Subject: 24 V actuator for flaps and hatches

Hello,

We sell flap, hatch and valve kits under our own brand to builders of seed drills, spreaders and sprayers. Everything is made for us under contract. We now want our own electric linear actuator, 40,000 a year, at no more than 60 euros each ex works. We may move the work between factories, so bought parts should follow common sizes.

It must push and pull 2500 N over a stroke of 150 mm, give or take 3 mm. At full load a stroke may take up to 70 seconds. The usual cycle is once out and back, then eight minutes' rest (20% duty), at 5 to 40 °C. It must still work from -40 to 85 °C, at less load or duty. With the power off it has to hold the 2500 N.

The machine supplies 24 V DC, up to 48 W, and swaps the polarity to change direction. The actuator must stop by itself at both ends and when a stone blocks the flap, and run again once reversed. Its short lead ends in a male M12 A-coded plug. Leads get torn off in the field, so a farmer must be able to change one without opening the actuator.

It lives outdoors and is cleaned with strong water jets: IP66.

Both ends hang on 8 mm pins, at right angles to each other. In front, the flap has a 6 mm thick lug that reaches 10 mm past its pin. At the rear, the machine has a fork with 18.5 mm between its ears, which reach 12 mm past the pin.

Fully in, the pins may be no more than 300 mm apart. The body must stay within 110 by 55 mm across, and the whole within 1.5 kg.

Regards,
Purchasing and product management

The designer's answer:

**1. Two loads: the flap and the stone**

The flap asks for 2500 N both ways. At 70 s a stroke, that is 2500 N × 2.14 mm/s = 5.4 W of useful work from 48 W, so I can afford an inefficient drive if it holds by itself.

A blocked flap is worse. The motor's current is cut off at 2.9 A, where the rod gives about 3750 N at a thread friction of 0.15. In deep cold I estimate that the limit drifts to 3.5 A, so 3750 × 3.5/2.9 ≈ 4500 N. The load path is sized for that.

**2. Holding the flap without a brake**

The screw is Tr12 × 2. Its lead angle is atan(2/(π × 11)) = 3.3°, which locks down to a friction of 0.056. Greased bronze on steel has 0.08 or more. A 3 mm lead would need 0.088, so it would need a brake, as would a ball screw. The price decides against both.

At a friction of 0.15 the screw is 27% efficient. 2500 N then needs 2500 × 0.002/(2π × 0.27) = 2.95 N m.

**3. Motor beside the screw**

The pins are 265.6 mm apart with the rod in. A 50 mm motor in line, behind the same gears, would make that about 316 mm, over the limit of 300. So the motor lies parallel, 43 mm from the screw, and the body becomes 95 mm wide.

**4. Three spur stages, each in the material its teeth need**

- The ratio is 51/11 × 53/10 × 40/10 = 98.3. The motor gives 0.04 N m at 7300 rpm: 0.04 × 98.3 × 0.8 = 3.15 N m at the screw, or 2670 N.
- A worm stage at 50% efficiency would need 5.4/(0.27 × 0.5) = 40 W from the motor's shaft, even at 70 s a stroke. With 70% efficiency in the motor that draws 57 W, more than the supply gives.
- The first wheel's teeth carry 0.04/0.00275 = 15 N, so moulded acetal serves and runs quietly.
- The second wheel's carry about 70 N on 5 mm of width, too much for acetal at module 0.5. It and the output gear are sintered steel.
- The pinions are 42CrMo4. Two have their journals in one piece with the teeth, and run between bushes in a cast carrier and the rear cover. Two dowels through housing, carrier and cover keep those bushes in line.

**5. Thrust goes from pin to pin past the castings**

Two angular contact bearings 7000 sit in a steel cup screwed onto the rear eye. Push runs from the screw's shoulder through output gear, drive bush and bearings into the eye. Pull runs through the bearing nut, bearings and cup. Each bearing has a static axial rating of about 7900 N.

With the bearings in the carrier instead, 4500 N would pass through four M3 cover screws (1125 N/5.03 mm² = 224 MPa before tightening) and work the gasket joint at every reversal. As it is, the castings carry no thrust.

At 4500 N:
- screw at its 9.3 mm relief: 4500/68 mm² = 66 MPa
- screw at its M8 tail, with the bearing nut's 3750 N of clamping added: 8250/39 mm² = 212 MPa
- drive bush against the bearing, with the same clamping: 8250/28.7 mm² = 288 MPa
- output gear against the screw's shoulder, likewise: 8250/30.4 mm² = 271 MPa
- clevis beside the pin: 4500/60 mm² = 75 MPa
- rear eye beside the pin: 4500/48 mm² = 94 MPa
- clevis bushes: 4500/109 mm² = 41 MPa
- buckling of the screw, 152 mm free: π² × 210,000 × 400/152² ≈ 36 kN

Yield is about 340 MPa for C45, 400 for the drive bush and 190 for 303. The gear's sintered grade has to be chosen to suit, and the acetal's creep worked out.

**6. A rod that cannot turn**

The bronze nut is screwed into the stainless rod. An acetal guide moulded over the nut runs in the tube's bore, and its four fins run in tracks, so they take the screw's torque. An extruded tube gives bore, tracks and a channel for the end-stop slider in one section.

**7. Both ends read at one board**

Switches at each end of the stroke would need wires along the tube. Instead the nut strikes a lug at either end of a long slider, whose cam presses one of two switches on a board beside the motor. No wire moves. The same board limits the current, and latches off until the supply is cut or reversed.

**8. Water, and the air the rod moves**

- A stroke displaces π/4 × 20² × 150 = 47 cm³, which would suck water past the seals. A vent membrane in a recess underneath lets the air through.
- Both flat joints have cork-rubber gaskets, squeezed from 1.2 to 0.9 mm against metal stops, so tightening cannot crush them.
- An O-ring seals the tube where it enters the housing, held by a collar.
- The lead plugs into a sealed socket in the recess, and a clip takes its pull.

**9. Making 40,000 a year**

- Housing, cover, collar, cap and carrier: die-cast A380, machined only at seats, joints and holes; the collar needs no machining. This asks for draft and even walls, 2.5 mm in the housing.
- Tube: extruded 6063, sawn, milled, tapped, anodised.
- Clevis and eye: turned 303. Rod: drawn 304 tube. All three stand in the weather.
- Cup and drive bush: free-cutting steel, as they lie in grease.
- Bushes for rod and pins, nut guide and first wheel: moulded acetal. Slider: moulded glass-filled polyamide. Gaskets: die-cut.
- Lead screw: C45, thread cut and polished. Rolling would be cheaper at this volume and is the first saving to pursue.

**Bought in**

Motor (30 × 50 mm, ball bearing, thermal cut-out), bearings, sintered bushes, seals, dowels, key, retaining ring, screws, switches, headers and wire plugs, socket, vent, lead clip, and the lead with its M12 plug.

**Order of assembly**

1. Nut on the screw, then tip guide, rod and clevis; add the slider.
2. Slide this into the tube; screw on the carrier, then fit spring, board and motor.
3. Dowels, socket and vent into the housing; insert the chassis from behind and screw it down.
4. Tube seal and collar from the front.
5. Output gear, drive bush, second gear, cup, bearings and their nut, rear eye, first gear.
6. Gasket, cover, retaining ring, eye bushes.
7. Rod bush, gasket and cap; clevis bushes; lead and clip.

To change a lead, undo one clip screw and pull the plug.

**Check against the brief**

- 2500 N both ways: not shown. The 2670 N leave out seal and guide friction, and at a screw friction of 0.17 would fall to about 2420 N. The ratio must rise by about a tenth, which makes 67 s a stroke; then to be tested.
- Stroke: met. 150 mm between end positions; the switches open about 0.8 mm before each, so at least 148 mm.
- Time: met by calculation, 150/2.475 = 61 s.
- 20% duty at 40 °C: to be tested. I estimate 127 °C at the board's shunt, and about 150 °C if run without pause. Plain FR4 stands about 130 °C and the end switches on it 105 °C, so the shunt needs less resistance or more copper. Motor and board need a heat run together.
- -40 to 85 °C: to be tested. In deep cold the overload latch needs about 20 V to hold; the buyer has to be asked if the machine always gives that. The tube's NBR O-ring, usually good to -30 °C, needs a low-temperature grade. Load and duty at the extremes are not worked out yet.
- Holding 2500 N unpowered: met by calculation at rest; under vibration to be tested, and if the rod creeps, the motor needs a brake.
- Stops at the ends and when blocked, runs again reversed: provided; to be tested.
- 24 V, 48 W: about 2 A expected at full load, to be tested. Missed when starting or overloaded, as the board lets 2.9 A × 24 V = 70 W through before it cuts off, and in deep cold about 84 W. Before release the board's limit must come down to 2 A at every temperature, and the delay before it latches off, as well as the gears or the motor, must be matched to it, so that the rod still starts against 2500 N and keeps within the 70 s. The model doesn't have these changes yet: its board, gears and motor are still those for the 2.9 A limit.
- M12 plug, lead changed from outside: met.
- IP66: to be tested.
- Pins and fork: met; lug: met at 6 mm, but with only 0.1 mm to spare. Slot 6.1 mm, with 10.6 mm behind the pin; eye 18 mm wide, with 12.5 mm to the cover. The lug's tolerance and paint are a question for the buyer, and the slot must be widened to suit.
- Pins 300 mm apart: met, 265.6 mm.
- Body 110 × 55 mm: met, about 95 × 46 mm over the gasket's rim.
- 1.5 kg: met, about 1.2 kg estimated.
- Common sizes: met for bearings, O-rings and screws; for the rod seal, and for the socket with its plug, to be confirmed with suppliers. The motor is a common size, but needs an open rear boss for pressing on its pinion.
- 60 euros: not costed; to be priced before release. The brakeless screw, the castings and the moulded first wheel serve it.

Weak spot: fully out, the rod is guided over only 32 mm, with the pin 171 mm ahead of its bush. A side load at the pin acts about 6.4 times over at the bush, so the actuator must not take side loads. Whether the flap's arc brings any, with pins at right angles, is still to be asked. If so, it needs a longer guide, for which 34 mm of closed length are left.

A second one: the 4500 N of a jam hold for a thread friction of 0.15. At 0.08 the screw is 41% efficient, and a jam in deep cold could reach 4500 × 0.41/0.27 ≈ 6800 N. That is still below the bearings' 7900 N, but leaves the output gear's end faces, the drive bush and the pins' acetal bushes little or no margin. With these gears, a board limit of 2 A would cut it to 6800 × 2/3.5 ≈ 3900 N; until then this stays open. To be tested.

design.py (build123d, millimetres) builds the pieces and their assembly, and ends with product, the parts list, where each made piece names the folder of its shop programs. Its other words: bodies: what moves as one, the first standing still; joins: how the copies of a body hold; joints: a tree, each at 0 in the pose drawn; flexible: thin and springy; stops: copies that meet at the end of a range; couples: gears, screws, belts and cables; followers: pushed along until they touch; springs: their two ends; cables: drawn only; order: each copy with the way it comes from, and how far; show: about six seconds of the product at work; stands: false if it is held, hung or bolted down; mounted: what a wall, door or bench holds; window: a spring in windows of both bodies; pushed: stays until it is moved on; yearly: how many are made in a year; spec: the ratings, loads, sizes and flows of such a product; drives: what moves each axis; tools: tool points with their payload. Part 1 of 2:

FILE: design.py
"""Sealed electric linear actuator: 24 V, 2500 N, 150 mm stroke.

A can motor beside the screw drives a Tr12 x 2 lead screw through three spur stages, 98.3 to 1.
Pieces that name no other origin are drawn in the actuator's own frame: Z along the rod toward the rear eye, from the
housing's front face; X toward the motor; Y up. A name that ends in _Z is a station on that axis.
"""

from math import acos, cos, degrees, pi, radians, sin, tan

from build123d import *


AXIS_HEIGHT = 20

# Housing and cover: the outline where the front chamfer ends, and how it grows toward the joint
NEAR, FAR, TOP, BOTTOM = -20.3, 71.3, 24.2, -17.8
RECESS_X, RECESS_Y = 49.3, -9.7
CROWN_R, SIDE_R, CORNER_R = 400, 200, 5.5
DRAFT, BOTTOM_DRAFT = 1.35, 2.1
WALL, BOSS_DRAFT, CAST_R = 2.5, 1.5, 0.8
CHAMFER_Z, CHAMFER_TOP, CHAMFER_FAR = 4, 4.3, 2.4
CHAMFER_NEAR = 2  # leaves the collar a lip beside the tube
FACE_R, FACE_Y, FACE_Z = 48, 1, -3.7  # the front face bulges: its radius and its crest
JOINT_Z, GASKET, GASKET_GAP, JOINT_STOCK = 63.5, 1.2, 0.9, 0.4
COVER_Z, FLANGE_Z, REAR_Z = JOINT_Z + GASKET_GAP, 73, 94
HUMP_NEAR, HUMP_R = -18, 48
SLOPE_FOOT, SLOPE_HEAD = 59.5, 43.8
CORNER_SCREWS = [(-17.4, 19.4), (68.4, 19.4), (68.6, -7.3), (-17.1, -16.2)]
HUMP_BLEND, EDGE_BLEND = 3, 0.6
CORNER_BOSS_R, LAND_R = 4.7, 2  # the gasket has 2.5 mm between them
COLLAR_X, COLLAR_Z, COLLAR_R, COLLAR_PLAY, STEP_FLOOR_Z = 19.9, 5, 1, 0.3, 9.5
COLLAR_SCREWS, COLLAR_SEAT_Z = [(14.3, 15.2), (-14.6, -14.1)], 0
ROOT_GLAND, ROOT_GLAND_DEPTH, ROOT_CORD, TUBE_PLAY = 1.85, 3.2, 2.5, 0.4
ROOT_LEAD, ROOT_LEAD_ANGLE = 1, 20  # the gland's lead-in
SOCKET_X, SOCKET_Z, SOCKET_D, SOCKET_EAR, SOCKET_THREAD = 58, 14, 9, 8.4, 4.8  # the socket's wire plug passes through its hole
SOCKET_MOUTH, SOCKET_GROOVE, SOCKET_L, SOCKET_FLANGE = SOCKET_D + 0.6, (7.4, 0.7, 2.1), 5.8, 2  # groove: diameter, from, to
GUARD_X, GUARD_Y, GUARD_Z = 28.3, -13, 44  # a rib that keeps the socket's cores from the board
VENT_X, VENT_Z, VENT_D = 58, 54, 4  # lets the air follow the rod
LEAD_CLIP_X, LEAD_CLIP_Z, LEAD_CLIP_BAND, LEAD_CLIP_THREAD = 66.4, 42, 0.5, 5.6  # takes the pull of the lead

# Outer tube and front cap
TUBE_W, TUBE_H, TUBE_BROAD_R, TUBE_TIGHT_R = 30, 29, 12, 3.6
TUBE_FRONT_Z, TUBE_REAR_Z = -135.5, 46
TUBE_SCREWS = [(s * (TUBE_TIGHT_R - TUBE_W / 2), s * (TUBE_H / 2 - TUBE_TIGHT_R)) for s in (1, -1)]
TUBE_BORE, TUBE_THREAD = 23.2, 12.5
TRACK_ANGLES, TRACK_W, TRACK_R = (30, 60, 210, 240), 3.8, 13.8
CHANNEL_Y, CHANNEL_MOUTH, CHANNEL_FLOOR = -3.2, (11.6, 2.1), (13.35, 3.1)  # x and half width
SLOT_W, SLOT_END_Z = 3, 9.8
CAP_T, CAP_RECESS, CAP_BORE, CAP_LIP, CAP_MOUTH = 7.8, 2.1, 25, 3.3, 20.6
CAP_Z = TUBE_FRONT_Z - GASKET_GAP - CAP_T
CAP_HOLE, SEAL_T, SEAL_GROOVE, CAP_STOP = 4.3, 3, 3.2, (0.8, 7.4, 0.7)  # stop: reach inward from its screw, width, inset
ROD_BUSH_L, ROD_BUSH_BORE, ROD_BUSH_PILOT, BUSH_LUG, BUSH_TURN = 11, 20.2, 2.1, (13, 8.6), 45  # lug: radius and width

# Rod and eyes
ROD_D, ROD_FRONT_Z = 20, -149
STROKE, ROD_BORE, ROD_THREAD, ROD_MOUTH = 150, 16, 17, 17.2
TRIP = 1.9  # how far the nut carries the slider at each end
CLEVIS_L, CLEVIS_PIN, CLEVIS_NOSE, CLEVIS_SLOT, CLEVIS_ROOT = 25.2, 12, 3, 6.1, 1.4
SLOT_BEVEL_Y, SLOT_BEVEL_Z = 6.1, -4.9  # the point of the cone that bevels the slot's edges, where it stops
STUB_L, STUB_GROOVE, ROD_TAPPED = 12.6, (14.8, 0.9, 3.1), 14.5  # groove: diameter, from, to
STUB_PILOT = ROD_MOUTH - 0.08
EYE_BORE, PIN_BORE = 10.2, 8.2  # bare and bushed, for 8 mm pins
CLEVIS_BUSH, EYE_BUSH, BUSH_LEAD = (14, 2, 6.8), (12, 1, 7.8), 0.3  # flange's diameter and thickness, shank
BUSH_RING, RING_GROOVE = (10.6, 0.7, 0.9), 10.8  # a bush's ring: diameter, crest and shoulder from its end; the groove that takes it
EYE_D, EYE_PIN_Z, EYE_END_Z, EYE_NOSE = 16, 106.5, 115, 1.5
CLEVIS_GROOVE_W, EYE_GROOVE_W = (d - 2 * (bush[2] - BUSH_RING[2] - 0.15) for d, bush in ((ROD_D, CLEVIS_BUSH), (EYE_D, EYE_BUSH)))

# Lead screw and nut: Tr12 x 2 to ISO 2904
SCREW_D, LEAD, SCREW_CORE, NUT_MAJOR, NUT_BORE = 12, 2, 9.5, 12.5, 10
FLANK, THREAD_ROOT, THREAD_PLAY = 15, 0.6, 0.15
NUT_Z, NUT_NOSE, NUT_FLANGE, NUT_L, NUT_RELIEF = 21, 13, 1.5, 21.4, (15.6, 2)  # relief: diameter and width
NUT_GUIDE_Z, NUT_GUIDE_L = NUT_Z + NUT_NOSE + NUT_FLANGE, NUT_L - NUT_NOSE - NUT_FLANGE
NUT_GUIDE_PLAY, NUT_GUIDE_WEB = 0.3, 2.3
SCREW_TIP_Z, TIP_SPIGOT, GUIDE_T = NUT_Z - STROKE, (8, 1.5), 4.5
GUIDE_D, GUIDE_RECESS, GUIDE_CHAMFER = ROD_BORE - 0.3, TIP_SPIGOT[0] + 0.05, 0.6
RELIEF_Z, RELIEF_W, RELIEF_D = 42.5, 3.5, SCREW_CORE - 0.2
SHANK_D, TAIL_D, TAIL_END_Z, SCREW_END_Z = 10, 8, 88.6, 93.5
STEM_D, STEM_FLATS = 6.5, 5  # holds the screw while the bearing's nut is tightened
SHANK_FIT, OUTPUT_BORE, DRIVE_BUSH_BORE = SHANK_D + 0.008, SHANK_D + 0.03, SHANK_D + 0.1
KEY_W, KEY_L, KEY_DEPTH = 3, 8, 1.8  # DIN 6885
ROD_L = NUT_Z + NUT_NOSE - ROD_FRONT_Z

# Gear train: module, pinion teeth, wheel teeth, the pinion's shift and its share of the backlash
FIRST, SECOND, THIRD = (0.5, 11, 51, 0.35, 0.07), (0.5, 10, 53, 0.4, 0.02), (0.8, 10, 40, 0.4, 0.02)
THIRD_ANGLE, SECOND_ANGLE, FIRST_ANGLE = 22, -42.8, 35.3
BACKLASH, PINION_ADDENDUM = 0.1, 0.9
OUTPUT_Z, OUTPUT_W = 51, 8.2
SECOND_WHEEL_Z, SECOND_WHEEL_W = 60.2, 5
FIRST_WHEEL_Z, FIRST_WHEEL_W, SEAT_DROP = 66, 7, 1
THRUST_Z, END_PLAY = 73.8, 0.25
FIRST_WHEEL_GRIP, SECOND_WHEEL_GRIP = 0.09, -0.05  # on their splines: one pressed, one with room for retaining compound
FIRST_NECK, SECOND_NECK, THRUST_COLLAR = 4, 4.4, 0.35
MOTOR_D, MOTOR_L, MOTOR_BOSS, MOTOR_SHAFT, MOTOR_HOLES, MOTOR_TAG, MOTOR_TAIL = 30, 50, 10, 3, 17, 11.5, 3.2
MOTOR_Z, MOTOR_TURN, PINION_Z, PINION_W, PINION_BORE = 56.5, 100, 65.7, 7.6, 2.98

# Sintered bushes: bore, outside diameter and length
SCREW_BUSH, SECOND_BUSH, FIRST_BUSH, COVER_BUSH = (12, 15, 4), (5, 8, 4), (3, 5, 3), (3, 5, 4)
BUSH_GRIP, JOURNAL_PLAY = 0.025, 0.04

# Carrier, and two dowels that run from the housing through carrier and gasket into the cover
TUBE_PLATE_T, MOTOR_PLATE_T, WEB, WEB_LEAN = 4, 3, (24.2, 26.4), 0.6
CARRIER_LOW, MOTOR_FIT = -16.4, MOTOR_BOSS + 0.03
PLATE_SCREW, LEG_SCREWS = (7.5, 18.7), [(65.6, 7), (35, -12.4)]
CARRIER_SCREWS = [PLATE_SCREW, *LEG_SCREWS]
ARM_Z, ARM_SHOULDER_Z, COUNTERSINK = 38, 45.5, 8.96
DOWELS, DOWEL_D, DOWEL_L, PIN_PLAY, PIN_GRIP = [(-3.5, 18.7), (44, -13)], 3, 30, 0.03, 0.03
DOWEL_RIB_Z, DOWEL_DEPTH, DOWEL_BOSS_Z, DOWEL_HOLE_L = 45.5, 5, 65, 6.5

# Two thrust bearings 7000, their cup and the eye's seat
BEARING_D, BEARING_W, BEARING_Z = 26, 8, 67.6
BEARING_END_Z = BEARING_Z + 2 * BEARING_W
CUP_D, CUP_Z, CUP_L, CUP_THREAD, CUP_PITCH = 30, 66, 22, 27, 0.75
CUP_MOUTH, CUP_FLATS, CUP_FLATS_L, DRIVE_BUSH_D = 22, 28, 6.5, 12.2
SQUARE, SQUARE_Z, EYE_SEAT_Z = 24, 88.3, 90.6
EYE_POCKET, STEM_POCKET = (18, 88.2), (9, 94)  # diameter, floor
EYE_GROOVE, CLIP_GROOVE = (13.7, 91.3, 93.3), (15.4, 94.1, 94.8)  # diameter, from, to
CLIP_D, CLIP_T = 18, 0.6  # passes between the ears of the host's fork
BEARING_SEAT_Z, COVER_BORE_Z, COVER_LEAD = BEARING_END_Z - 2, SQUARE_Z + 0.2, 0.4
CUP_SEAT, CUP_BORE, EYE_FIT, EYE_CORED = BEARING_D + 0.01, CUP_D + 0.04, EYE_D + 0.1, EYE_D - 1.2

# Board, end switches and slider
BOARD_X, BOARD_T, BOARD_Y, BOARD_Z = 24, 1.6, (-15, 20.6), (10.2, 45.3)
BOARD_SCREWS, BOARD_SCREW_Z, BOARD_NOTCH, BOARD_TONGUE = (-2.9, 16.6), 41.4, (17, 12), (50.5, -7.2)
SUPPLY_AT, MOTOR_PLUG_AT, PLUG_PITCH = (41.3, -11), (26.4, 16.2), 2.5
HEADER, HEADER_MOUTH, WIRE_HEIGHT, WIRE_D = (7, 7.4, 6.1), -9.2, 3, 1.2
CAM_Z, CAM_X, CAM_TOP, CAM_RISE, CAM_ANGLE = 24, 16.5, 1.9, 2.1, 40
SWITCH, SWITCH_PITCH, SWITCH_PINS = (13, 5.4, 4.9), 14, 4.5
PLUNGER_OFFSET, PLUNGER_D, PLUNGER_TIP, PLUNGER_TRAVEL = 2.5, 2.2, 7.2, 2.1
SPRING_D, SPRING_WIRE, SPRING_L, SPRING_X, SPRING_Y, SPRING_WINDOW = 4, 0.4, 12, 22.9, 3.2, 3.5
SLIDER_FLOAT, LUG_X, STRIP_X, BRIDGE_X = 5.1, 10.35, (CHANNEL_MOUTH[0] + 0.15, CHANNEL_FLOOR[0] - 0.2), TUBE_W / 2 + 0.1

CABLE_D, CABLE_Y = 4.6, -14
M12_TIP, M12_HEADING, M12_L = (3.2, -116.2), 35.5, 52.5

PITCH = {3: 0.5, 4: 0.7}
TAP_DRILL = {3: 2.5, 4: 3.3}
CLEARANCE = {3: 3.4, 4: 4.5}
COVER_FIT = 3.2  # ISO 273 fine
COLLAR_THREAD, CASE_THREAD, TIP_THREAD = 6, 7.6, 9.5
ON_BASE = (Align.CENTER, Align.CENTER, Align.MIN)
FROM_TOP = (Align.CENTER, Align.CENTER, Align.MAX)


def slope(angle):
    return tan(radians(angle))


def polar(radius, angle, centre=(0, 0)):
    return centre[0] + radius * cos(radians(angle)), centre[1] + radius * sin(radians(angle))


def centre_distance(stage):
    return stage[0] * (stage[1] + stage[2]) / 2


def meshed(stage, toward_pinion, wheel_turn):
    """The turn at which a stage's pinion has its teeth in the gaps of its wheel."""
    return toward_pinion + 180 + (toward_pinion - wheel_turn - 180 / stage[2]) * stage[2] / stage[1]


def pinion_tip(stage):
    return stage[0] * (stage[1] + 2 * PINION_ADDENDUM + 2 * stage[3])


def pinion_blank(stage, bush, bush_z, seat_z, seat_w, neck):
    """The steps (diameter, from, to) of a pinion shaft: journal, thrust collar, teeth, teeth turned down as the wheel's seat, neck, journal."""
    tip, collar_z = pinion_tip(stage), bush_z + bush[2] + END_PLAY
    sizes = [bush[0] - JOURNAL_PLAY, bush[0] + 1, tip, tip - SEAT_DROP * stage[0], neck, COVER_BUSH[0] - JOURNAL_PLAY]
    ends = [bush_z + 0.4, collar_z, collar_z + THRUST_COLLAR, seat_z, seat_z + seat_w, THRUST_Z - END_PLAY, THRUST_Z + COVER_BUSH[2]]
    return list(zip(sizes, ends, ends[1:]))


SECOND_AT = polar(centre_distance(THIRD), THIRD_ANGLE)
FIRST_AT = polar(centre_distance(SECOND), SECOND_ANGLE, SECOND_AT)
MOTOR_AT = polar(centre_distance(FIRST), FIRST_ANGLE, FIRST_AT)
MOTOR_SCREWS = [polar(s * MOTOR_HOLES / 2, MOTOR_TURN, MOTOR_AT) for s in (1, -1)]
SECOND_TURN = meshed(THIRD, THIRD_ANGLE, 0)
FIRST_TURN = meshed(SECOND, SECOND_ANGLE, SECOND_TURN)
PINION_TURN = meshed(FIRST, FIRST_ANGLE, FIRST_TURN)
FIRST_BLANK = pinion_blank(SECOND, FIRST_BUSH, MOTOR_Z, FIRST_WHEEL_Z, FIRST_WHEEL_W, FIRST_NECK)
SECOND_BLANK = pinion_blank(THIRD, SECOND_BUSH, TUBE_REAR_Z, SECOND_WHEEL_Z, SECOND_WHEEL_W, SECOND_NECK)
KEY_Z = OUTPUT_Z + OUTPUT_W / 2
SOCKET_SCREW_Z, PLUG_TAIL = SOCKET_Z - SOCKET_EAR * cos(radians(DRAFT)), 18
SOCKET_Y, SOCKET_SCREW_Y, VENT_Y, LEAD_CLIP_Y = (RECESS_Y - (z - CHAMFER_Z) * slope(DRAFT) for z in (SOCKET_Z, SOCKET_SCREW_Z, VENT_Z, LEAD_CLIP_Z))
SOCKET_AXIS = CABLE_Y - SOCKET_Y + PLUG_TAIL * slope(DRAFT)


# Sketches and small bodies that several pieces share

def rounded_polygon(corners, plane=Plane.XY):
    """A polygon through (x, y) or (x, y, radius)."""
    with BuildSketch(plane) as shape:
        Polygon(*[c[:2] for c in corners], align=None)
        for x, y, radius in (c for c in corners if len(c) == 3):
            fillet(shape.vertices().sort_by_distance((x, y, 0))[0], radius)
    return shape.sketch


def turned(profile):
    """The half section of a round piece about Z, through (radius, z)."""
    return rounded_polygon(profile, Plane.XZ)


def revolved(profile):
    with BuildPart() as body:
        revolve(turned(profile), Axis.Z)
    return body.part


def case_limits(z, inset):
    """Near, far, top, bottom and the recess's wall and roof at a station, drafted away from the joint."""
    run = z - CHAMFER_Z if z <= JOINT_Z else JOINT_Z - CHAMFER_Z - max(z - COVER_Z, 0)
    grow = run * slope(DRAFT) - inset
    return NEAR - grow, FAR + grow, TOP + grow, BOTTOM - run * slope(BOTTOM_DRAFT) + inset, RECESS_X + grow, RECESS_Y - grow


def case_outline(z, inset=0.0, chamfer=0.0, boss_r=None):
    """The crowned section of housing and cover. chamfer: how many times the front chamfer is taken off; boss_r: the radius of the corner bosses to leave out."""
    near, far, top, bottom, wall, roof = case_limits(z, inset)
    near, far, top = near + chamfer * CHAMFER_NEAR, far - chamfer * CHAMFER_FAR, top - chamfer * CHAMFER_TOP
    eaves = top - (far - near - 2) ** 2 / 8 / CROWN_R
    corners = [(near + 0.9, eaves), (far - 0.9, eaves), (far - 0.4, roof), (wall, roof), (wall, bottom), (near + 1.1, bottom)]
    with BuildSketch(Plane.XY.offset(z)) as shape:
        with BuildLine():
            RadiusArc(corners[5], corners[0], SIDE_R)
            RadiusArc(corners[0], corners[1], CROWN_R)
            RadiusArc(corners[1], corners[2], SIDE_R)
            Polyline(corners[2:])
        make_face()
        radius = CORNER_R - inset - 1.5 * chamfer
        radii = {3: WALL + inset, 4: max(3 - inset, 1)}
        if boss_r is None:
            radii |= {0: radius, 1: radius, 2: max(4 - inset, 1), 5: radius}
        else:
            for x, y in CORNER_SCREWS:
                with Locations(Location((x, y), 180 * (x < 0))):
                    Circle(boss_r, mode=Mode.SUBTRACT)
            roots = [v for v in shape.vertices() if any(abs((Vector(v) - Vector(c)).length - boss_r) < 0.01 for c in CORNER_SCREWS)]
            fillet(roots, 1)
        for k, r in radii.items():
            fillet(shape.vertices().sort_by_distance((*corners[k], 0))[0], r)
    return shape.sketch


def before_face(inset=0.0):
    """What lies ahead of the bulging front face, seen from the side; with an inset, ahead of the inner floor and its chamfer."""
    radius = FACE_R - inset
    low, high = ((y, FACE_Z + FACE_R - (radius ** 2 - (y - FACE_Y) ** 2) ** 0.5) for y in (-22, 16.5 if inset else 27))
    with BuildSketch(Plane.YZ.offset(-40)) as shape:
        with BuildLine():
            RadiusArc(high, low, radius)
            Polyline(low, (-22, -10), (30, -10), (30, high[1] + (30 - high[0]) * CHAMFER_Z / CHAMFER_TOP), high)
        make_face()
    return shape.sketch


def beside_hump(z, inset=0.0):
    """What lies beside the cover's raised part on the tube side, where two corner screws need room."""
    radius, bottom = HUMP_R - inset, case_limits(z, inset)[3] - 0.4
    centre = HUMP_NEAR + (z - FLANGE_Z) * slope(DRAFT) + HUMP_R
    low, high = ((centre - (radius ** 2 - y ** 2) ** 0.5, y) for y in (bottom, 30))
    with BuildSketch(Plane.XY.offset(z)) as shape:
        with BuildLine():
            RadiusArc(low, high, radius)
            Polyline(high, (-40, 30), (-40, -40), (10, -40), (10, bottom), low)
        make_face()
        fillet(shape.vertices().sort_by_distance((*low, 0))[0], 15 - inset)
    return shape.sketch


def behind_cover(inset=0.0):
    """What lies behind the cover's rear face, its slope and the flange on the motor side, seen from above."""
    rear, flange, back = REAR_Z - inset, FLANGE_Z - inset, inset / 2
    return rounded_polygon([(-40, rear), (SLOPE_HEAD - back, rear, 4 - inset), (SLOPE_FOOT - back, flange, 5 + inset), (90, flange), (90, 110), (-40, 110)], Plane.XZ)


def corner_lands(z, radius):
    """The four corners at which cover and housing meet metal to metal."""
    with BuildSketch(Plane.XY.offset(z)) as shape:
        for x, y in CORNER_SCREWS:
            with Locations((x + (5 if x > 0 else -5), y + (5 if y > 0 else -5))):
                RectangleRounded(10 + 2 * radius, 10 + 2 * radius, radius)
    return shape.sketch


def dowel_pads(z, radius):
    """One pad runs from its dowel into the top wall, the other fills the corner beside the recess."""
    upper, (x, y) = DOWELS
    with BuildSketch(Plane.XY.offset(z)) as shape:
        with Locations(polar(2, 90, upper)):
            SlotCenterToCenter(4, 2 * radius, rotation=90)
        with Locations((x - radius, y + radius)):
            RectangleRounded(6 + radius, 6.5 + radius, radius, align=(Align.MIN, Align.MAX))
    return shape.sketch


def cap_stops(z, grow=0.0):
    """Two pads round the screws, inside the gasket's rim, at which cap and tube meet metal to metal.."""
    reach, width, inset = CAP_STOP
    with BuildSketch(Plane.XY.offset(z)) as shape:
        for at, angle in zip(TUBE_SCREWS, (135, -45)):
            with Locations(Location(polar(-reach - grow, angle, at), angle)):
                RectangleRounded(6, width + 2 * grow, 0.5 + grow, align=(Align.MIN, Align.CENTER))
        add(tube_outline(0, grow - inset), mode=Mode.INTERSECT)
    return shape.sketch


def bush_lugs(z, grow=0.0, turn=0):
    """Two lugs that hold the rod's bush between cap and tube."""
    radius, width = BUSH_LUG
    with BuildSketch(Plane.XY.offset(z)) as shape:
        Circle(radius + grow)
        Rectangle(3 * radius, width + 2 * grow, rotation=turn, mode=Mode.INTERSECT)
    return shape.sketch


def tube_outline(z=0.0, grow=0.0):
    """Two broad and two tight corners."""
    x, y, broad, tight = TUBE_W / 2 + grow, TUBE_H / 2 + grow, TUBE_BROAD_R + grow, TUBE_TIGHT_R + grow
    return rounded_polygon([(x, y, broad), (-x, y, tight), (-x, -y, broad), (x, -y, tight)], Plane.XY.offset(z))


def tube_section():
    """The extruded profile: a round bore, four tracks for the nut's fins and two dovetail channels."""
    (mouth_x, mouth), (floor_x, floor) = CHANNEL_MOUTH, CHANNEL_FLOOR
    channel = [(8, CHANNEL_Y - mouth), (mouth_x, CHANNEL_Y - mouth), (floor_x, CHANNEL_Y - floor, 0.3),
               (floor_x, CHANNEL_Y + floor, 0.3), (mouth_x, CHANNEL_Y + mouth), (8, CHANNEL_Y + mouth)]
    outside, channel = tube_outline(), rounded_polygon(channel)
    with BuildSketch() as shape:
        add(outside)
        Circle(TUBE_BORE / 2, mode=Mode.SUBTRACT)
        for angle in TRACK_ANGLES:
            with Locations(Location(polar(TRACK_R - 2, angle), angle)):
                RectangleRounded(4, TRACK_W, 0.5, mode=Mode.SUBTRACT)
        with PolarLocations(0, 2):
            add(channel, mode=Mode.SUBTRACT)
    return shape.sketch


def blind_hole(d, depth, point=118):
    """The half section of a drilled hole from z = 0 downward."""
    return [(0, 0), (d / 2, 0), (d / 2, -depth), (0, -depth - d / 2 / slope(point / 2))]


def tapped_hole(size, thread):
    """A blind tapped hole from z = 0 downward, drilled three pitches deeper than its thread."""
    section = turned([(0, 0), (size / 2, 0), (size / 2, -thread), (TAP_DRILL[size] / 2, -thread), *blind_hole(TAP_DRILL[size], thread + 3 * PITCH[size])[2:]])
    with BuildPart() as hole:
        revolve(section, Axis.Z)
    return hole.part


def reamed_hole(d, depth):
    """A blind reamed hole from z = 0 downward, with a lead-in, in a hole drilled 0.2 smaller."""
    drill = round(d - 0.2, 1)
    section = turned([(0, 0), (d / 2 + 0.3, 0), (d / 2, -0.3), (d / 2, -depth), (drill / 2, -depth), *blind_hole(drill, depth + 0.7)[2:]])
    with BuildPart() as hole:
        revolve(section, Axis.Z)
    return hole.part


def gear_outline(module, teeth, shift, thinned, addendum=1.0):
    """Involute teeth of 20 degrees, one of them centred on +X."""
    pitch_r = module * teeth / 2
    base_r, tip_r, root_r = pitch_r * cos(radians(20)), pitch_r + module * (addendum + shift), pitch_r - module * (1.25 - shift)

    def half_angle(r):
        pressure = acos(min(base_r / r, 1))
        thickness = module * (pi / 2 + 2 * shift * slope(20)) - thinned
        return degrees(thickness / 2 / pitch_r + slope(20) - radians(20) - tan(pressure) + pressure)

    foot_r = root_r + 0.25 * module
    radii = [foot_r + (tip_r - foot_r) * k / 4 for k in range(5)]
    with BuildSketch() as shape:
        with BuildLine():
            for k in range(teeth):
                middle, step = 360 * k / teeth, 360 / teeth
                rising = [polar(r, middle - half_angle(r)) for r in radii]
                falling = [polar(r, middle + half_angle(r)) for r in reversed(radii)]
                Spline(rising)
                ThreePointArc(rising[-1], polar(tip_r, middle), falling[0])
                Spline(falling)
                ThreePointArc(falling[-1], polar(root_r, middle + step / 2), polar(foot_r, middle + step - half_angle(foot_r)))
        make_face()
    return shape.sketch


def pinion_outline(stage, grip=0.0):
    module, teeth, _, shift, thinned = stage
    return gear_outline(module, teeth, shift, thinned + grip, PINION_ADDENDUM)


def wheel_outline(stage):
    module, _, teeth, shift, thinned = stage
    return gear_outline(module, teeth, -shift, BACKLASH - thinned)


def thread_turn(root_r, root_w, open_r):
    """One turn of a trapezoidal groove, its middle on +X at z = 0."""
    open_w = root_w + 2 * abs(open_r - root_r) * slope(FLANK)
    section = turned([(root_r, -root_w / 2), (open_r, -open_w / 2), (open_r, open_w / 2), (root_r, root_w / 2)])
    with BuildPart() as groove:
        with BuildLine() as path:
            Helix(LEAD, LEAD, root_r)
        sweep(section, path.line, is_frenet=True)
    return groove.part


# Castings: machined=False gives the piece as it leaves the die

def creases(room, rim_z):
    """The edges at which a room's faces meet at an angle, but for those of its open rim."""
    def angle(edge):
        normals = [face.normal_at(edge @ 0.5) for face in room.faces() if edge in face.edges()]
        return normals[0].get_angle(normals[-1])

    return [edge for edge in room.edges() if abs((edge @ 0.5).Z - rim_z) > 0.01 and angle(edge) > 25]


def housing_room():
    step_x, floor_z = COLLAR_X + 0.2 + WALL, FACE_Z + WALL
    with BuildPart() as room:
        loft([case_outline(z, WALL, 0, CORNER_BOSS_R + (JOINT_Z - z) * slope(DRAFT)) for z in (FACE_Z, JOINT_Z)])
        extrude(before_face(WALL), amount=130, mode=Mode.SUBTRACT)
        extrude(rounded_polygon([(FAR - 9, -6), (FAR + 5, -6), (FAR + 5, 17)], Plane.XZ), amount=40, both=True, mode=Mode.SUBTRACT)
        # floor behind the collar, and the bosses for its screws
        extrude(rounded_polygon([(-30, -6), (step_x + 0.8, -6), (step_x, STEP_FLOOR_Z, 1), (-30, STEP_FLOOR_Z)], Plane.XZ), amount=40, both=True, mode=Mode.SUBTRACT)
        fillet(creases(room.part, JOINT_Z), CAST_R)
        with Locations(*[(x, y, STEP_FLOOR_Z - 1) for x, y in COLLAR_SCREWS]):
            Cone(3.3, 2.9, 6.4, align=ON_BASE, mode=Mode.SUBTRACT)
        # ribs along the walls that take the carrier's screws
        for at, angle in zip(CARRIER_SCREWS, (90, 0, -90)):
            with BuildSketch(Plane.XY.offset(TUBE_REAR_Z)):
                with Locations(Location(polar(4, angle, at), angle)):
                    SlotCenterToCenter(8, 5.6)
            extrude(amount=FACE_Z - TUBE_REAR_Z, taper=-1.2, mode=Mode.SUBTRACT)
        extrude(dowel_pads(DOWEL_RIB_Z, 2.6), amount=FACE_Z - DOWEL_RIB_Z, taper=-1.2, mode=Mode.SUBTRACT)
        # with the lowest of them, this rib makes a channel for the socket's cores
        with BuildSketch(Plane.XY.offset(GUARD_Z)):
            with Locations((GUARD_X, GUARD_Y - 3)):
                SlotCenterToCenter(6, 1.2, rotation=90)
        extrude(amount=FACE_Z - GUARD_Z, taper=-1, mode=Mode.SUBTRACT)
        # rib that keeps the lead clip's hole blind
        with BuildSketch(Plane.XY.offset(TUBE_REAR_Z)):
            with Locations((LEAD_CLIP_X, -7.8)):
                SlotCenterToCenter(7, 5.4, rotation=90)
        extrude(amount=FACE_Z - TUBE_REAR_Z, taper=-1.2, mode=Mode.SUBTRACT)
        # seat of the motor's damping ring
        with Locations((*MOTOR_AT, 0)):
            add(revolved([(5.8, floor_z - 1), (8.4, floor_z - 1), (8, MOTOR_Z - MOTOR_L - 0.5), (6.25, MOTOR_Z - MOTOR_L - 0.5)]), mode=Mode.SUBTRACT)
        # boss that keeps the hole of the socket's screw blind
        with BuildSketch(Plane.XY.offset(SOCKET_SCREW_Z + 3)):
            with Locations((SOCKET_X, -7)):
                SlotCenterToCenter(5, 5.6, rotation=90)
        extrude(amount=FACE_Z - SOCKET_SCREW_Z - 3, taper=-1.5, mode=Mode.SUBTRACT)
    return room.part


def make_housing(machined=True):
    outside = [case_outline(-CHAMFER_Z, chamfer=2), case_outline(CHAMFER_Z), case_outline(JOINT_Z)]
    gland_z, throat = COLLAR_Z + ROOT_GLAND_DEPTH, ROOT_GLAND + 0.05
    with BuildPart() as housing:
        loft(outside, ruled=True)
        extrude(before_face(), amount=130, mode=Mode.SUBTRACT)
        add(housing_room(), mode=Mode.SUBTRACT)
        # step for the collar, gland of the tube's seal with its lead-in, and the tube's opening
        extrude(rounded_polygon([(-30, -5), (COLLAR_X + 0.45, -5), (COLLAR_X + 0.1, COLLAR_Z, COLLAR_R), (-30, COLLAR_Z)], Plane.XZ), amount=40, both=True, mode=Mode.SUBTRACT)
        loft([tube_outline(COLLAR_Z, throat + ROOT_LEAD * slope(ROOT_LEAD_ANGLE)), tube_outline(COLLAR_Z + ROOT_LEAD, throat), tube_outline(gland_z, ROOT_GLAND - 0.12)], ruled=True, mode=Mode.SUBTRACT)
        loft([tube_outline(gland_z, TUBE_PLAY), tube_outline(STEP_FLOOR_Z + 1, TUBE_PLAY + 0.2)], mode=Mode.SUBTRACT)
        if machined:
            with Locations(*[(x, y, JOINT_Z) for x, y in CORNER_SCREWS], *[(x, y, TUBE_REAR_Z) for x, y in CARRIER_SCREWS]):
                add(tapped_hole(3, CASE_THREAD), mode=Mode.SUBTRACT)
            with Locations(*[Location((x, y, COLLAR_Z), (180, 0, 0)) for x, y in COLLAR_SCREWS]):
                add(tapped_hole(3, COLLAR_THREAD), mode=Mode.SUBTRACT)
            with Locations(*[(x, y, DOWEL_RIB_Z) for x, y in DOWELS]):
                add(reamed_hole(DOWEL_D - PIN_GRIP, DOWEL_DEPTH), mode=Mode.SUBTRACT)
            # in the recess's roof: the holes of vent and socket, and the threads of socket and lead clip
            for x, y, z, d in ((SOCKET_X, SOCKET_Y, SOCKET_Z, SOCKET_D), (VENT_X, VENT_Y, VENT_Z, VENT_D)):
                with Locations(Location((x, y, z), (90 + DRAFT, 0, 0))):
                    Cylinder(d / 2, 4 * WALL, mode=Mode.SUBTRACT)
            with Locations(Location((SOCKET_X, SOCKET_Y, SOCKET_Z), (90 + DRAFT, 0, 0))):
                Cone(0, SOCKET_MOUTH / 2, SOCKET_MOUTH / 2, align=FROM_TOP, mode=Mode.SUBTRACT)
            for at, length in (((SOCKET_X, SOCKET_SCREW_Y, SOCKET_SCREW_Z), SOCKET_THREAD), ((LEAD_CLIP_X, LEAD_CLIP_Y, LEAD_CLIP_Z), LEAD_CLIP_THREAD)):
                with Locations(Location(at, (90 + DRAFT, 0, 0))):
                    add(tapped_hole(3, length), mode=Mode.SUBTRACT)
        else:
            extrude(housing.faces().sort_by(Axis.Z)[-1], amount=JOINT_STOCK)
    return housing.part


def cover_room():
    ends = (COVER_Z, REAR_Z)
    with BuildPart() as room:
        loft([case_outline(z, WALL) for z in ends])
        loft([beside_hump(z, WALL) for z in (FLANGE_Z - WALL, REAR_Z + 1)], mode=Mode.SUBTRACT)
        extrude(behind_cover(WALL), amount=40, both=True, mode=Mode.SUBTRACT)
        fillet(creases(room.part, COVER_Z), CAST_R)
        with Locations(*[(x, y, COVER_Z) for x, y in CORNER_SCREWS]):
            Cone(CORNER_BOSS_R, CORNER_BOSS_R + 0.25, FLANGE_Z - COVER_Z, align=ON_BASE, mode=Mode.SUBTRACT)
        # the bearing cup's seat, run into two walls, and the bosses of both bushes with their rib
        high = REAR_Z - THRUST_Z
        for at, radius in (((0, 0), CUP_D / 2 + 2.4), (SECOND_AT, COVER_BUSH[1] / 2 + 1.7), (FIRST_AT, COVER_BUSH[1] / 2 + 1.7)):
            with Locations((*at, THRUST_Z)):
                Cone(radius, radius + high * slope(BOSS_DRAFT), high, align=ON_BASE, mode=Mode.SUBTRACT)
        for at, turn, size in (((-8.5, -5.5), 0, (40, 40)), (polar(17, THIRD_ANGLE), THIRD_ANGLE, (6, 5)), (polar(centre_distance(SECOND) / 2, SECOND_ANGLE, SECOND_AT), SECOND_ANGLE, (16, 1.6))):
            with BuildSketch(Plane.XY.offset(THRUST_Z + 0.5)):
                with Locations(Location(at, turn)):
                    Rectangle(*size)
            extrude(amount=high, taper=-BOSS_DRAFT, mode=Mode.SUBTRACT)
        extrude(dowel_pads(DOWEL_BOSS_Z, 2.8), amount=REAR_Z - DOWEL_BOSS_Z, taper=-BOSS_DRAFT, mode=Mode.SUBTRACT)
    return room.part


def make_rear_cover(machined=True):
    land_z, cored_z = JOINT_Z if machined else JOINT_Z - JOINT_STOCK, COVER_BORE_Z - 0.3
    with BuildPart() as cover:
        loft([case_outline(z) for z in (COVER_Z, REAR_Z + 2)])
        loft([beside_hump(z) for z in (FLANGE_Z, REAR_Z + 3)], mode=Mode.SUBTRACT)
        fillet(cover.edges().sort_by_distance((HUMP_NEAR + 6, TOP, (FLANGE_Z + REAR_Z) / 2))[0], HUMP_BLEND)
        extrude(behind_cover(), amount=40, both=True, mode=Mode.SUBTRACT)
        add(cover_room(), mode=Mode.SUBTRACT)
        with BuildSketch(Plane.XY.offset(COVER_Z)):
            add(case_outline(COVER_Z, 0.05).moved(Pos(0, 0, -COVER_Z)))
            add(corner_lands(0, LAND_R), mode=Mode.INTERSECT)
        extrude(amount=land_z - COVER_Z)
        # cored bores, and the square that keeps the eye at 0 or 90 degrees
        revolve(turned([(0, THRUST_Z), (CUP_D / 2 - 0.3, THRUST_Z), (CUP_D / 2 - 0.75, cored_z), (0, cored_z)]), Axis.Z, mode=Mode.SUBTRACT)
        with BuildSketch(Plane.XY.offset(EYE_SEAT_Z)):
            Circle(CUP_THREAD / 2 + 0.2)
            Rectangle(SQUARE + 0.1, SQUARE + 0.1, mode=Mode.INTERSECT)
        extrude(amount=cored_z - EYE_SEAT_Z, taper=-4, mode=Mode.SUBTRACT)
        with Locations((0, 0, EYE_SEAT_Z)):
            Cone(EYE_D / 2 - 0.3, EYE_CORED / 2, REAR_Z - EYE_SEAT_Z, align=ON_BASE, mode=Mode.SUBTRACT)
        if machined:
            cup_r, eye_r = CUP_BORE / 2, EYE_FIT / 2
            revolve(turned([(0, THRUST_Z), (cup_r + COVER_LEAD, THRUST_Z), (cup_r, THRUST_Z + COVER_LEAD), (cup_r, COVER_BORE_Z), (0, COVER_BORE_Z)]), Axis.Z, mode=Mode.SUBTRACT)
            revolve(turned([(0, EYE_SEAT_Z), (eye_r + COVER_LEAD, EYE_SEAT_Z), (eye_r, EYE_SEAT_Z + COVER_LEAD), (eye_r, REAR_Z), (0, REAR_Z)]), Axis.Z, mode=Mode.SUBTRACT)
            for places, z, d, depth in (((SECOND_AT, FIRST_AT), THRUST_Z, *COVER_BUSH[1:]), (DOWELS, DOWEL_BOSS_Z, DOWEL_D + PIN_PLAY, DOWEL_HOLE_L)):
                with Locations(*[Location((x, y, z), (180, 0, 0)) for x, y in places]):
                    add(reamed_hole(d, depth), mode=Mode.SUBTRACT)
            with Locations(*[(x, y, JOINT_Z) for x, y in CORNER_SCREWS]):
                Cylinder(COVER_FIT / 2, FLANGE_Z - JOINT_Z, align=ON_BASE, mode=Mode.SUBTRACT)
    return cover.part


def collar_opening():
    with BuildPart() as opening:
        loft([tube_outline(-CHAMFER_Z, COLLAR_PLAY), tube_outline(COLLAR_Z, COLLAR_PLAY + 0.45)])
    return opening.part


def make_collar():
    with BuildPart() as collar:
        loft([case_outline(-CHAMFER_Z, chamfer=2), case_outline(CHAMFER_Z), case_outline(COLLAR_Z, 0.3)], ruled=True)
        extrude(before_face(), amount=130, mode=Mode.SUBTRACT)
        extrude(rounded_polygon([(-30, -5), (COLLAR_X - 0.3, -5), (COLLAR_X, COLLAR_Z, COLLAR_R), (-30, COLLAR_Z)], Plane.XZ), amount=40, both=True, mode=Mode.INTERSECT)
        add(collar_opening(), mode=Mode.SUBTRACT)
        with Locations(*[(x, y, COLLAR_SEAT_Z) for x, y in COLLAR_SCREWS]):
            Cone(3.35, 2.9, 4, align=FROM_TOP, mode=Mode.SUBTRACT)
        with Locations(*[(x, y, COLLAR_SEAT_Z) for x, y in COLLAR_SCREWS]):
            Cone(CLEARANCE[3] / 2, 2.08, COLLAR_Z - COLLAR_SEAT_Z, align=ON_BASE, mode=Mode.SUBTRACT)
    return collar.part


def make_front_cap(machined=True):
    """Origin on its front face. The rod's seal lies in a closed groove, ahead of a bore that the rod's bush centres on the tube."""
    pilot, groove_z = TUBE_BORE / 2, CAP_LIP + SEAL_GROOVE
    with BuildPart() as cap:
        loft([tube_outline(0, -0.25), tube_outline(CAP_T)])
        fillet(cap.faces().sort_by(Axis.Z)[0].edges(), EDGE_BLEND)
        for x, y in TUBE_SCREWS:
            with BuildSketch(Plane.XY.offset(CAP_RECESS)):
                with Locations((x * 1.3, y * 1.3)):
                    RectangleRounded(7.3 + abs(x) * 0.6, 7.3 + abs(y) * 0.6, 3.65)
            extrude(amount=-CAP_RECESS, taper=-6, mode=Mode.SUBTRACT)
        extrude(cap_stops(CAP_T), amount=GASKET_GAP, dir=(0, 0, 1))
        revolve(turned([(0, 0), (CAP_MOUTH / 2 + 0.3, 0), (CAP_MOUTH / 2, CAP_LIP), (pilot - 0.45, CAP_LIP), (pilot - 0.2, CAP_T), (0, CAP_T)]), Axis.Z, mode=Mode.SUBTRACT)
        if machined:
            revolve(turned([(0, CAP_LIP), (CAP_BORE / 2, CAP_LIP), (CAP_BORE / 2, groove_z), (pilot, groove_z), (pilot, CAP_T), (0, CAP_T)]), Axis.Z, mode=Mode.SUBTRACT)
            with Locations(*TUBE_SCREWS):
                Cylinder(CAP_HOLE / 2, CAP_T + GASKET_GAP, align=ON_BASE, mode=Mode.SUBTRACT)
    return cap.part


def make_gear_carrier(machined=True):
    """A stepped plate: the tube stands on its lower step and the motor on its upper one. The supply's plug is reached through a notch.."""
    plate_z, rear_z, corner = TUBE_REAR_Z + TUBE_PLATE_T, MOTOR_Z + MOTOR_PLATE_T, 4.95
    near, shoulder, notch = TUBE_SCREWS[0][0] - corner, TUBE_SCREWS[0][1] + corner, BOARD_TONGUE[1] + 0.6
    outline = [(near, CARRIER_LOW, 13), (16.6, CARRIER_LOW, 2), (16.6, notch, 1), (27.4, notch, 2), (31.2, -9.5, 1.5), (31.2, CARRIER_LOW, 2), (47.4, CARRIER_LOW, 3), (47.4, -7.5, 3),
               (69.6, 3.6, 3), (69.6, 10, 3), (52, 21.6, 8), (0, 21.6, 20), (-8.2, 20.9, 2.5), (-8.2, shoulder, 1), (near, shoulder, corner)]
    step = [(-20, TUBE_REAR_Z), (WEB[1], TUBE_REAR_Z), (WEB[1] + WEB_LEAN, MOTOR_Z), (72, MOTOR_Z), (72, rear_z), (WEB[0] + 0.5, rear_z, 1), (WEB[0], plate_z, 0.4), (-20, plate_z)]
    seats = [((0, 0), SCREW_BUSH[1], plate_z), (SECOND_AT, SECOND_BUSH[1], plate_z), (FIRST_AT, FIRST_BUSH[1], rear_z)]
    with BuildPart() as carrier:
        extrude(rounded_polygon(outline, Plane.XY.offset(TUBE_REAR_Z)), amount=rear_z - TUBE_REAR_Z + 1, taper=1.5)
        extrude(rounded_polygon(step, Plane.XZ.offset(-30)), amount=60, mode=Mode.INTERSECT)
        # two legs, which end level with the tube plate; two arms for the board
        with Locations(*[(x, y, TUBE_REAR_Z) for x, y in LEG_SCREWS]):
            Cone(2.9, 3.3, MOTOR_Z - TUBE_REAR_Z, align=ON_BASE)
        with BuildSketch(Plane.XY.offset(TUBE_REAR_Z)):
            with Locations(*[(BOARD_X + 0.8, y) for y in BOARD_SCREWS]):
                RectangleRounded(7.6, 6.4, 1, align=(Align.MAX, Align.CENTER))
        extrude(amount=ARM_Z - TUBE_REAR_Z, taper=2.5)
        with Locations((0, 0, TUBE_REAR_Z)):
            Cone(SCREW_BUSH[1] / 2 - 0.45, SCREW_BUSH[1] / 2 - 0.2, TUBE_PLATE_T, align=ON_BASE, mode=Mode.SUBTRACT)
        with Locations((*MOTOR_AT, MOTOR_Z)):
            Cone(MOTOR_BOSS / 2 - 0.6, MOTOR_BOSS / 2 - 0.3, MOTOR_PLATE_T, align=ON_BASE, mode=Mode.SUBTRACT)
        if machined:
            holes = [(at, d) for at, d, _ in seats] + [(MOTOR_AT, MOTOR_FIT)] + [(at, DOWEL_D + PIN_PLAY) for at in DOWELS]
            holes += [(at, CLEARANCE[3]) for at in CARRIER_SCREWS + MOTOR_SCREWS] + [(at, CLEARANCE[4]) for at in TUBE_SCREWS]
            for at, d in holes:
                with Locations((*at, TUBE_REAR_Z)):
                    Cylinder(d / 2, rear_z - TUBE_REAR_Z, align=ON_BASE, mode=Mode.SUBTRACT)
            with Locations(*[(x, y, plate_z) for x, y in TUBE_SCREWS]):
                Cone(0, COUNTERSINK / 2, COUNTERSINK / 2, align=FROM_TOP, mode=Mode.SUBTRACT)
            for at, d, z in seats:
                with Locations((*at, z)):
                    Cone(0, d / 2 + 0.3, d / 2 + 0.3, align=FROM_TOP, mode=Mode.SUBTRACT)
            with Locations((BOARD_X, 0, ARM_SHOULDER_Z)):
                Box(2, 50, 15, align=(Align.MIN, Align.CENTER, Align.MAX), mode=Mode.SUBTRACT)
            with Locations(*[(BOARD_X, y, BOARD_SCREW_Z) for y in BOARD_SCREWS]):
                Cylinder(1.5, 8, rotation=(0, 90, 0), align=FROM_TOP, mode=Mode.SUBTRACT)
    return carrier.part


# Tube, rod and eyes

def make_outer_tube():
    """Origin on its front end. The screw holes are blind, so that water that gets under a cap screw's head goes no further."""
    length = TUBE_REAR_Z - TUBE_FRONT_Z
    with BuildPart() as tube:
        extrude(tube_section(), amount=length)
        with Locations(*[Location((x, y, z), (turn, 0, 0)) for x, y in TUBE_SCREWS for z, turn in ((0, 180), (length, 0))]):
            add(tapped_hole(4, TUBE_THREAD), mode=Mode.SUBTRACT)
        with BuildSketch(Plane.YZ.offset(TUBE_W / 2)):
            with Locations((CHANNEL_Y, length)):
                SlotOverall(2 * (TUBE_REAR_Z - SLOT_END_Z), SLOT_W, rotation=90)
        extrude(amount=-2.5, mode=Mode.SUBTRACT)
    return tube.part


def make_rod():
    """Origin on its front end. Tapped M17 x 1 at both ends, with a plain mouth for the clevis's seal."""
    r, bore, thread, mouth = ROD_D / 2, ROD_BORE / 2, ROD_THREAD / 2, ROD_MOUTH / 2
    with BuildPart() as rod:
        revolve(turned([(mouth + 0.3, 0), (r - 0.3, 0), (r, 0.3), (r, ROD_L - 0.3), (r - 0.3, ROD_L), (thread + 0.2, ROD_L), (thread, ROD_L - 0.2),
                        (thread, ROD_L - ROD_TAPPED), (bore, ROD_L - ROD_TAPPED), (bore, ROD_TAPPED), (thread, ROD_TAPPED), (thread, STUB_GROOVE[2] + 0.2),
                        (mouth, STUB_GROOVE[2] + 0.1), (mouth, 0.5)]), Axis.Z)
    return rod.part


def make_clevis():
    """Origin on its shoulder."""
    r, thread, pilot = ROD_D / 2, ROD_THREAD / 2, STUB_PILOT / 2
    groove, near, far = STUB_GROOVE
    with BuildPart() as clevis:
        revolve(turned([(0, -CLEVIS_L), (r - CLEVIS_NOSE, -CLEVIS_L), (r, CLEVIS_NOSE - CLEVIS_L), (r, -0.2), (r - 0.2, 0), (pilot, 0), (pilot, near), (groove / 2, near),
                        (groove / 2, far), (thread, far), (thread, STUB_L - 0.7), (thread - 0.7, STUB_L), (0, STUB_L)]), Axis.Z)
        with Locations((0, 0, -CLEVIS_ROOT)):
            Box(CLEVIS_SLOT, ROD_D + 2, CLEVIS_L, align=FROM_TOP, mode=Mode.SUBTRACT)
        for s in (1, -1):
            with BuildSketch(Plane.XY.offset(SLOT_BEVEL_Z)):
                Polygon((0, s * SLOT_BEVEL_Y), (5 * s, s * (SLOT_BEVEL_Y + 5)), (-5 * s, s * (SLOT_BEVEL_Y + 5)), align=None)
            extrude(amount=-CLEVIS_L, mode=Mode.SUBTRACT)
            with Locations(Location((0, s * SLOT_BEVEL_Y, SLOT_BEVEL_Z), (-90 * s, 0, 0))):
                Cone(0, 5, 5, align=ON_BASE, mode=Mode.SUBTRACT)
        with Locations((0, 0, -CLEVIS_PIN)):
            Cylinder(EYE_BORE / 2, ROD_D + 2, rotation=(0, 90, 0), mode=Mode.SUBTRACT)
            Cylinder(RING_GROOVE / 2, CLEVIS_GROOVE_W, rotation=(0, 90, 0), mode=Mode.SUBTRACT)
    return clevis.part


def make_rear_eye():
    """Screwed into the bearing cup, where it clamps the outer rings; its square sits in the cover."""
    r, thread, nose_z = EYE_D / 2, CUP_THREAD / 2, BEARING_END_Z
    stem = [(0, STEM_POCKET[1]), (STEM_POCKET[0] / 2, STEM_POCKET[1]), (STEM_POCKET[0] / 2, EYE_POCKET[1])]
    grooves = [p for d, near, far in (EYE_GROOVE, CLIP_GROOVE) for p in ((r, near), (d / 2, near), (d / 2, far), (r, far))]
    with BuildPart() as eye:
        revolve(turned([*stem, (EYE_POCKET[0] / 2, EYE_POCKET[1]), (EYE_POCKET[0] / 2, nose_z + 2), (EYE_POCKET[0] / 2 + 2, nose_z), (thread - 0.7, nose_z),
                        (thread, nose_z + 0.7), (thread, EYE_SEAT_Z - 0.3), (thread - 0.3, EYE_SEAT_Z), (r, EYE_SEAT_Z), *grooves,
                        (r, EYE_END_Z - EYE_NOSE), (r - EYE_NOSE, EYE_END_Z), (0, EYE_END_Z)]), Axis.Z)
        with BuildSketch(Plane.XY.offset(SQUARE_Z)):
            Circle(CUP_D / 2)
            Rectangle(SQUARE, SQUARE, mode=Mode.SUBTRACT)
        extrude(amount=EYE_SEAT_Z - SQUARE_Z, mode=Mode.SUBTRACT)
        with Locations((0, 0, EYE_PIN_Z)):
            Cylinder(EYE_BORE / 2, EYE_D + 2, rotation=(90, 0, 0), mode=Mode.SUBTRACT)
            Cylinder(RING_GROOVE / 2, EYE_GROOVE_W, rotation=(90, 0, 0), mode=Mode.SUBTRACT)
    return eye.part

def flanged_bush(flange_d, flange_t, length):
    """Pressed into an eye until the ring at its end springs into the groove; origin under its flange, shank toward -Z."""
    r, bore, (ring, crest, shoulder) = EYE_BORE / 2 + 0.04, PIN_BORE / 2, BUSH_RING
    section = turned([(bore + 0.07, -length), (r - 0.24, -length), (ring / 2, crest - length), (ring / 2, shoulder - length), (r, shoulder - length), (r, 0),
                      (flange_d / 2, 0), (flange_d / 2 - 0.04, flange_t - 0.2), (flange_d / 2 - 0.25, flange_t), (bore + BUSH_LEAD, flange_t), (bore, flange_t - BUSH_LEAD)])
    with BuildPart() as bush:
        revolve(section, Axis.Z)
    return bush.part


def make_clevis_bush():
    return flanged_bush(*CLEVIS_BUSH)


def make_eye_bush():
    return flanged_bush(*EYE_BUSH)


def make_rod_bush():
    """Origin on its front face."""
    r, bore = TUBE_BORE / 2 - 0.025, ROD_BUSH_BORE / 2
    with BuildPart() as bush:
        revolve(turned([(0, 0), (r - 0.3, 0), (r - 0.02, 0.3), (r, ROD_BUSH_PILOT), (r - 0.08, ROD_BUSH_L - 0.5), (r - 0.4, ROD_BUSH_L), (0, ROD_BUSH_L)]), Axis.Z)
        extrude(bush_lugs(ROD_BUSH_PILOT), amount=0.05 - GASKET_GAP)
        revolve(turned([(0, 0), (bore + BUSH_LEAD, 0), (bore, BUSH_LEAD), (bore + 0.1, ROD_BUSH_L), (0, ROD_BUSH_L)]), Axis.Z, mode=Mode.SUBTRACT)
    return bush.part


# Screw, nut and thrust bearing

def make_lead_screw():
    r, core, shank, tail, stem, spigot = SCREW_D / 2, RELIEF_D / 2, SHANK_FIT / 2, TAIL_D / 2, STEM_D / 2, TIP_SPIGOT[0] / 2
    tip_z, seat_z, journal = SCREW_TIP_Z - TIP_SPIGOT[1], BEARING_SEAT_Z, r - JOURNAL_PLAY / 2
    turns = range(round(SCREW_TIP_Z / LEAD) - 1, round(RELIEF_Z / LEAD) + 1)
    with BuildPart() as threaded:
        revolve(turned([(0, tip_z), (spigot, tip_z), (spigot, SCREW_TIP_Z), (r - 0.8, SCREW_TIP_Z), (r, SCREW_TIP_Z + 0.8), (r, RELIEF_Z), (core, RELIEF_Z), (core, RELIEF_Z + 1), (0, RELIEF_Z + 1)]), Axis.Z)
        with Locations(Location((0, 0, tip_z), (180, 0, 0))):
            add(tapped_hole(4, TIP_THREAD), mode=Mode.SUBTRACT)
        with Locations(*[(0, 0, k * LEAD) for k in turns]):
            add(thread_turn(SCREW_CORE / 2, THREAD_ROOT, r + 0.3), mode=Mode.SUBTRACT)
    with BuildPart() as screw:
        revolve(turned([(0, RELIEF_Z + 1), (core, RELIEF_Z + 1), (core, RELIEF_Z + RELIEF_W), (journal, RELIEF_Z + RELIEF_W), (journal, OUTPUT_Z), (shank, OUTPUT_Z), (shank, seat_z - 0.4),
                        (shank - 0.4, seat_z), (tail, seat_z), (tail, TAIL_END_Z - tail + stem), (stem, TAIL_END_Z), (stem, SCREW_END_Z - 0.4), (stem - 0.4, SCREW_END_Z), (0, SCREW_END_Z)]), Axis.Z)
        with BuildSketch(Plane.YZ.offset(SHANK_D / 2 - KEY_DEPTH)):
            with Locations((0, KEY_Z)):
                SlotOverall(KEY_L, KEY_W, rotation=90)
        extrude(amount=4, mode=Mode.SUBTRACT)
        with BuildSketch(Plane.YZ):
            with Locations(*[(s * (STEM_FLATS + KEY_W) / 2, SCREW_END_Z) for s in (1, -1)]):
                SlotOverall(2 * (SCREW_END_Z - TAIL_END_Z), KEY_W, rotation=90)
        extrude(amount=STEM_D, both=True, mode=Mode.SUBTRACT)
        add(threaded.part)
    return screw.part


def make_drive_nut(threaded=True):
    """Bronze. Origin on its nose, which is screwed into the rod up to the flange; the body behind is knurled for the guide."""
    nose, flange, back = ROD_THREAD / 2, ROD_D / 2, NUT_NOSE + NUT_FLANGE
    bore, mouth, relief, thread_end = NUT_BORE / 2, NUT_MAJOR / 2 + 0.1, NUT_RELIEF[0] / 2, NUT_NOSE - NUT_RELIEF[1]
    with BuildPart() as nut:
        revolve(turned([(bore, mouth - bore), (mouth, 0), (nose - 0.7, 0), (nose, 0.7), (nose, thread_end), (relief, thread_end), (relief, NUT_NOSE), (flange, NUT_NOSE), (flange, back),
                        (nose, back), (nose, NUT_L), (mouth, NUT_L), (bore, NUT_L - mouth + bore)]), Axis.Z)
        if threaded:
            with Locations(*[(0, 0, (k + 0.5) * LEAD - NUT_Z % LEAD) for k in range(-1, round(NUT_L / LEAD) + 1)]):
                add(thread_turn(NUT_MAJOR / 2, THREAD_ROOT + THREAD_PLAY, NUT_BORE / 2 - 0.3), mode=Mode.SUBTRACT)
    return nut.part


def lug_notch():
    """The room in the nut's guide for the slider's rear lug."""
    with BuildPart() as notch:
        with BuildSketch(Plane.XY.offset(NUT_GUIDE_WEB)):
            with Locations((LUG_X - 0.4, CHANNEL_Y)):
                RectangleRounded(3, 4, 0.4, align=(Align.MIN, Align.CENTER))
        extrude(amount=NUT_GUIDE_L - NUT_GUIDE_WEB, taper=-3)
    return notch.part


def make_nut_guide():
    """Acetal, moulded over the nut: its ring runs in the tube's bore and four fins in the tracks. Origin on its front face."""
    r, bore = (TUBE_BORE - NUT_GUIDE_PLAY) / 2, ROD_THREAD / 2
    with BuildPart() as guide:
        revolve(turned([(bore, 0), (r - 0.36, 0), (r - 0.06, 0.3), (r, NUT_GUIDE_L), (bore, NUT_GUIDE_L)]), Axis.Z)
        with BuildSketch(Plane.XY.offset(NUT_GUIDE_L)):
            for angle in TRACK_ANGLES:
                with Locations(Location(polar(TRACK_R - 0.25, angle), angle)):
                    RectangleRounded(4, TRACK_W - NUT_GUIDE_PLAY, 0.7, align=(Align.MAX, Align.CENTER))
        extrude(amount=-NUT_GUIDE_L, taper=0.6)
        add(lug_notch(), mode=Mode.SUBTRACT)
    return guide.part


def make_tip_guide():
    """Centres the screw's tip in the rod, and is the hard stop both ways: against the nut's nose and against the clevis. Origin on its front face."""
    r, floor = GUIDE_D / 2, GUIDE_T - TIP_SPIGOT[1]
    with BuildPart() as guide:
        revolve(turned([(COUNTERSINK / 2, 0), (r - GUIDE_CHAMFER, 0), (r, GUIDE_CHAMFER), (r, GUIDE_T), (GUIDE_RECESS / 2, GUIDE_T), (GUIDE_RECESS / 2, floor),
                        (CLEARANCE[4] / 2, floor), (CLEARANCE[4] / 2, (COUNTERSINK - CLEARANCE[4]) / 2)]), Axis.Z)
    return guide.part


def make_bearing_cup():
    """Origin on its front face. A spanner holds it by two flats while the eye is screwed in."""
    r, seat, lip, thread, seat_end = CUP_D / 2, CUP_SEAT / 2, BEARING_Z - CUP_Z, CUP_THREAD / 2, BEARING_END_Z - CUP_Z - 1.5
    with BuildPart() as cup:
        revolve(turned([(CUP_MOUTH / 2, 0), (r - 0.3, 0), (r, 0.3), (r, CUP_L - 0.5), (r - 0.5, CUP_L), (thread, CUP_L), (thread, seat_end + 0.5),
                        (seat, seat_end), (seat, lip), (CUP_MOUTH / 2, lip)]), Axis.Z)
        with GridLocations(CUP_FLATS + 2, 1, 2, 1):
            Box(2, CUP_D, CUP_FLATS_L, align=ON_BASE, mode=Mode.SUBTRACT)
    return cup.part


def make_drive_bush():
    """Lies between the output gear and the bearing's inner ring."""
    with BuildPart() as bush:
        Cylinder(DRIVE_BUSH_D / 2, BEARING_Z - OUTPUT_Z - OUTPUT_W, align=ON_BASE)
        Hole(DRIVE_BUSH_BORE / 2)
    return bush.part


# Gears; wheels and the motor's pinion have their origin on their front face

def make_motor_pinion():
    with BuildPart() as pinion:
        extrude(pinion_outline(FIRST), amount=PINION_W)
        Hole(PINION_BORE / 2)
        Cone(PINION_BORE / 2 + 0.3, 0, PINION_BORE / 2 + 0.3, align=ON_BASE, mode=Mode.SUBTRACT)
    return pinion.part


def pinion_shaft(stage, blank):
    """Teeth and both journals in one piece."""
    (_, front, _), (_, _, rear) = blank[0], blank[-1]
    with BuildPart() as pinion:
        revolve(turned([(0, front), *[(d / 2, z) for d, *ends in blank for z in ends], (0, rear)]), Axis.Z)
        ends = pinion.edges().filter_by(GeomType.CIRCLE).sort_by(Axis.Z)
        chamfer([ends[0], ends[-1]], 0.3)
        extrude(pinion_outline(stage), amount=rear, mode=Mode.INTERSECT)
    return pinion.part


def splined_bore(stage, blank, grip):
    """Follows the flanks and tips of a pinion's seat, and clears its roots."""
    module, teeth, _, shift, _ = stage
    outline = pinion_outline(stage, grip)
    with BuildSketch() as bore:
        add(outline)
        Circle((blank[3][0] - grip) / 2, mode=Mode.INTERSECT)
        Circle(module * (teeth / 2 + shift - 0.7))
    return bore.sketch


def make_first_pinion():
    return pinion_shaft(SECOND, FIRST_BLANK)


def make_first_wheel():
    """Acetal, for quiet running on the motor's pinion."""
    hub_r, rim_r = 5.2, FIRST[0] * FIRST[2] / 2 - 2.8
    with BuildPart() as wheel:
        extrude(wheel_outline(FIRST), amount=FIRST_WHEEL_W)
        extrude(splined_bore(SECOND, FIRST_BLANK, FIRST_WHEEL_GRIP), amount=FIRST_WHEEL_W, mode=Mode.SUBTRACT)
        for face, web in ((0, 2.2), (FIRST_WHEEL_W, FIRST_WHEEL_W - 2.2)):
            revolve(turned([(hub_r, face), (rim_r, face), (rim_r - 0.2, web), (hub_r + 0.2, web)]), Axis.Z, mode=Mode.SUBTRACT)
    return wheel.part


def make_second_pinion():
    return pinion_shaft(THIRD, SECOND_BLANK)


def make_second_wheel():
    with BuildPart() as wheel:
        extrude(wheel_outline(SECOND), amount=SECOND_WHEEL_W)
        extrude(splined_bore(THIRD, SECOND_BLANK, SECOND_WHEEL_GRIP), amount=SECOND_WHEEL_W, mode=Mode.SUBTRACT)
    return wheel.part


def keyed_bore(d):
    """With a keyway to DIN 6885."""
    with BuildSketch() as bore:
        Circle(d / 2)
        Rectangle(SHANK_D / 2 + 1.4, KEY_W + 0.04, align=(Align.MIN, Align.CENTER))
    return bore.sketch
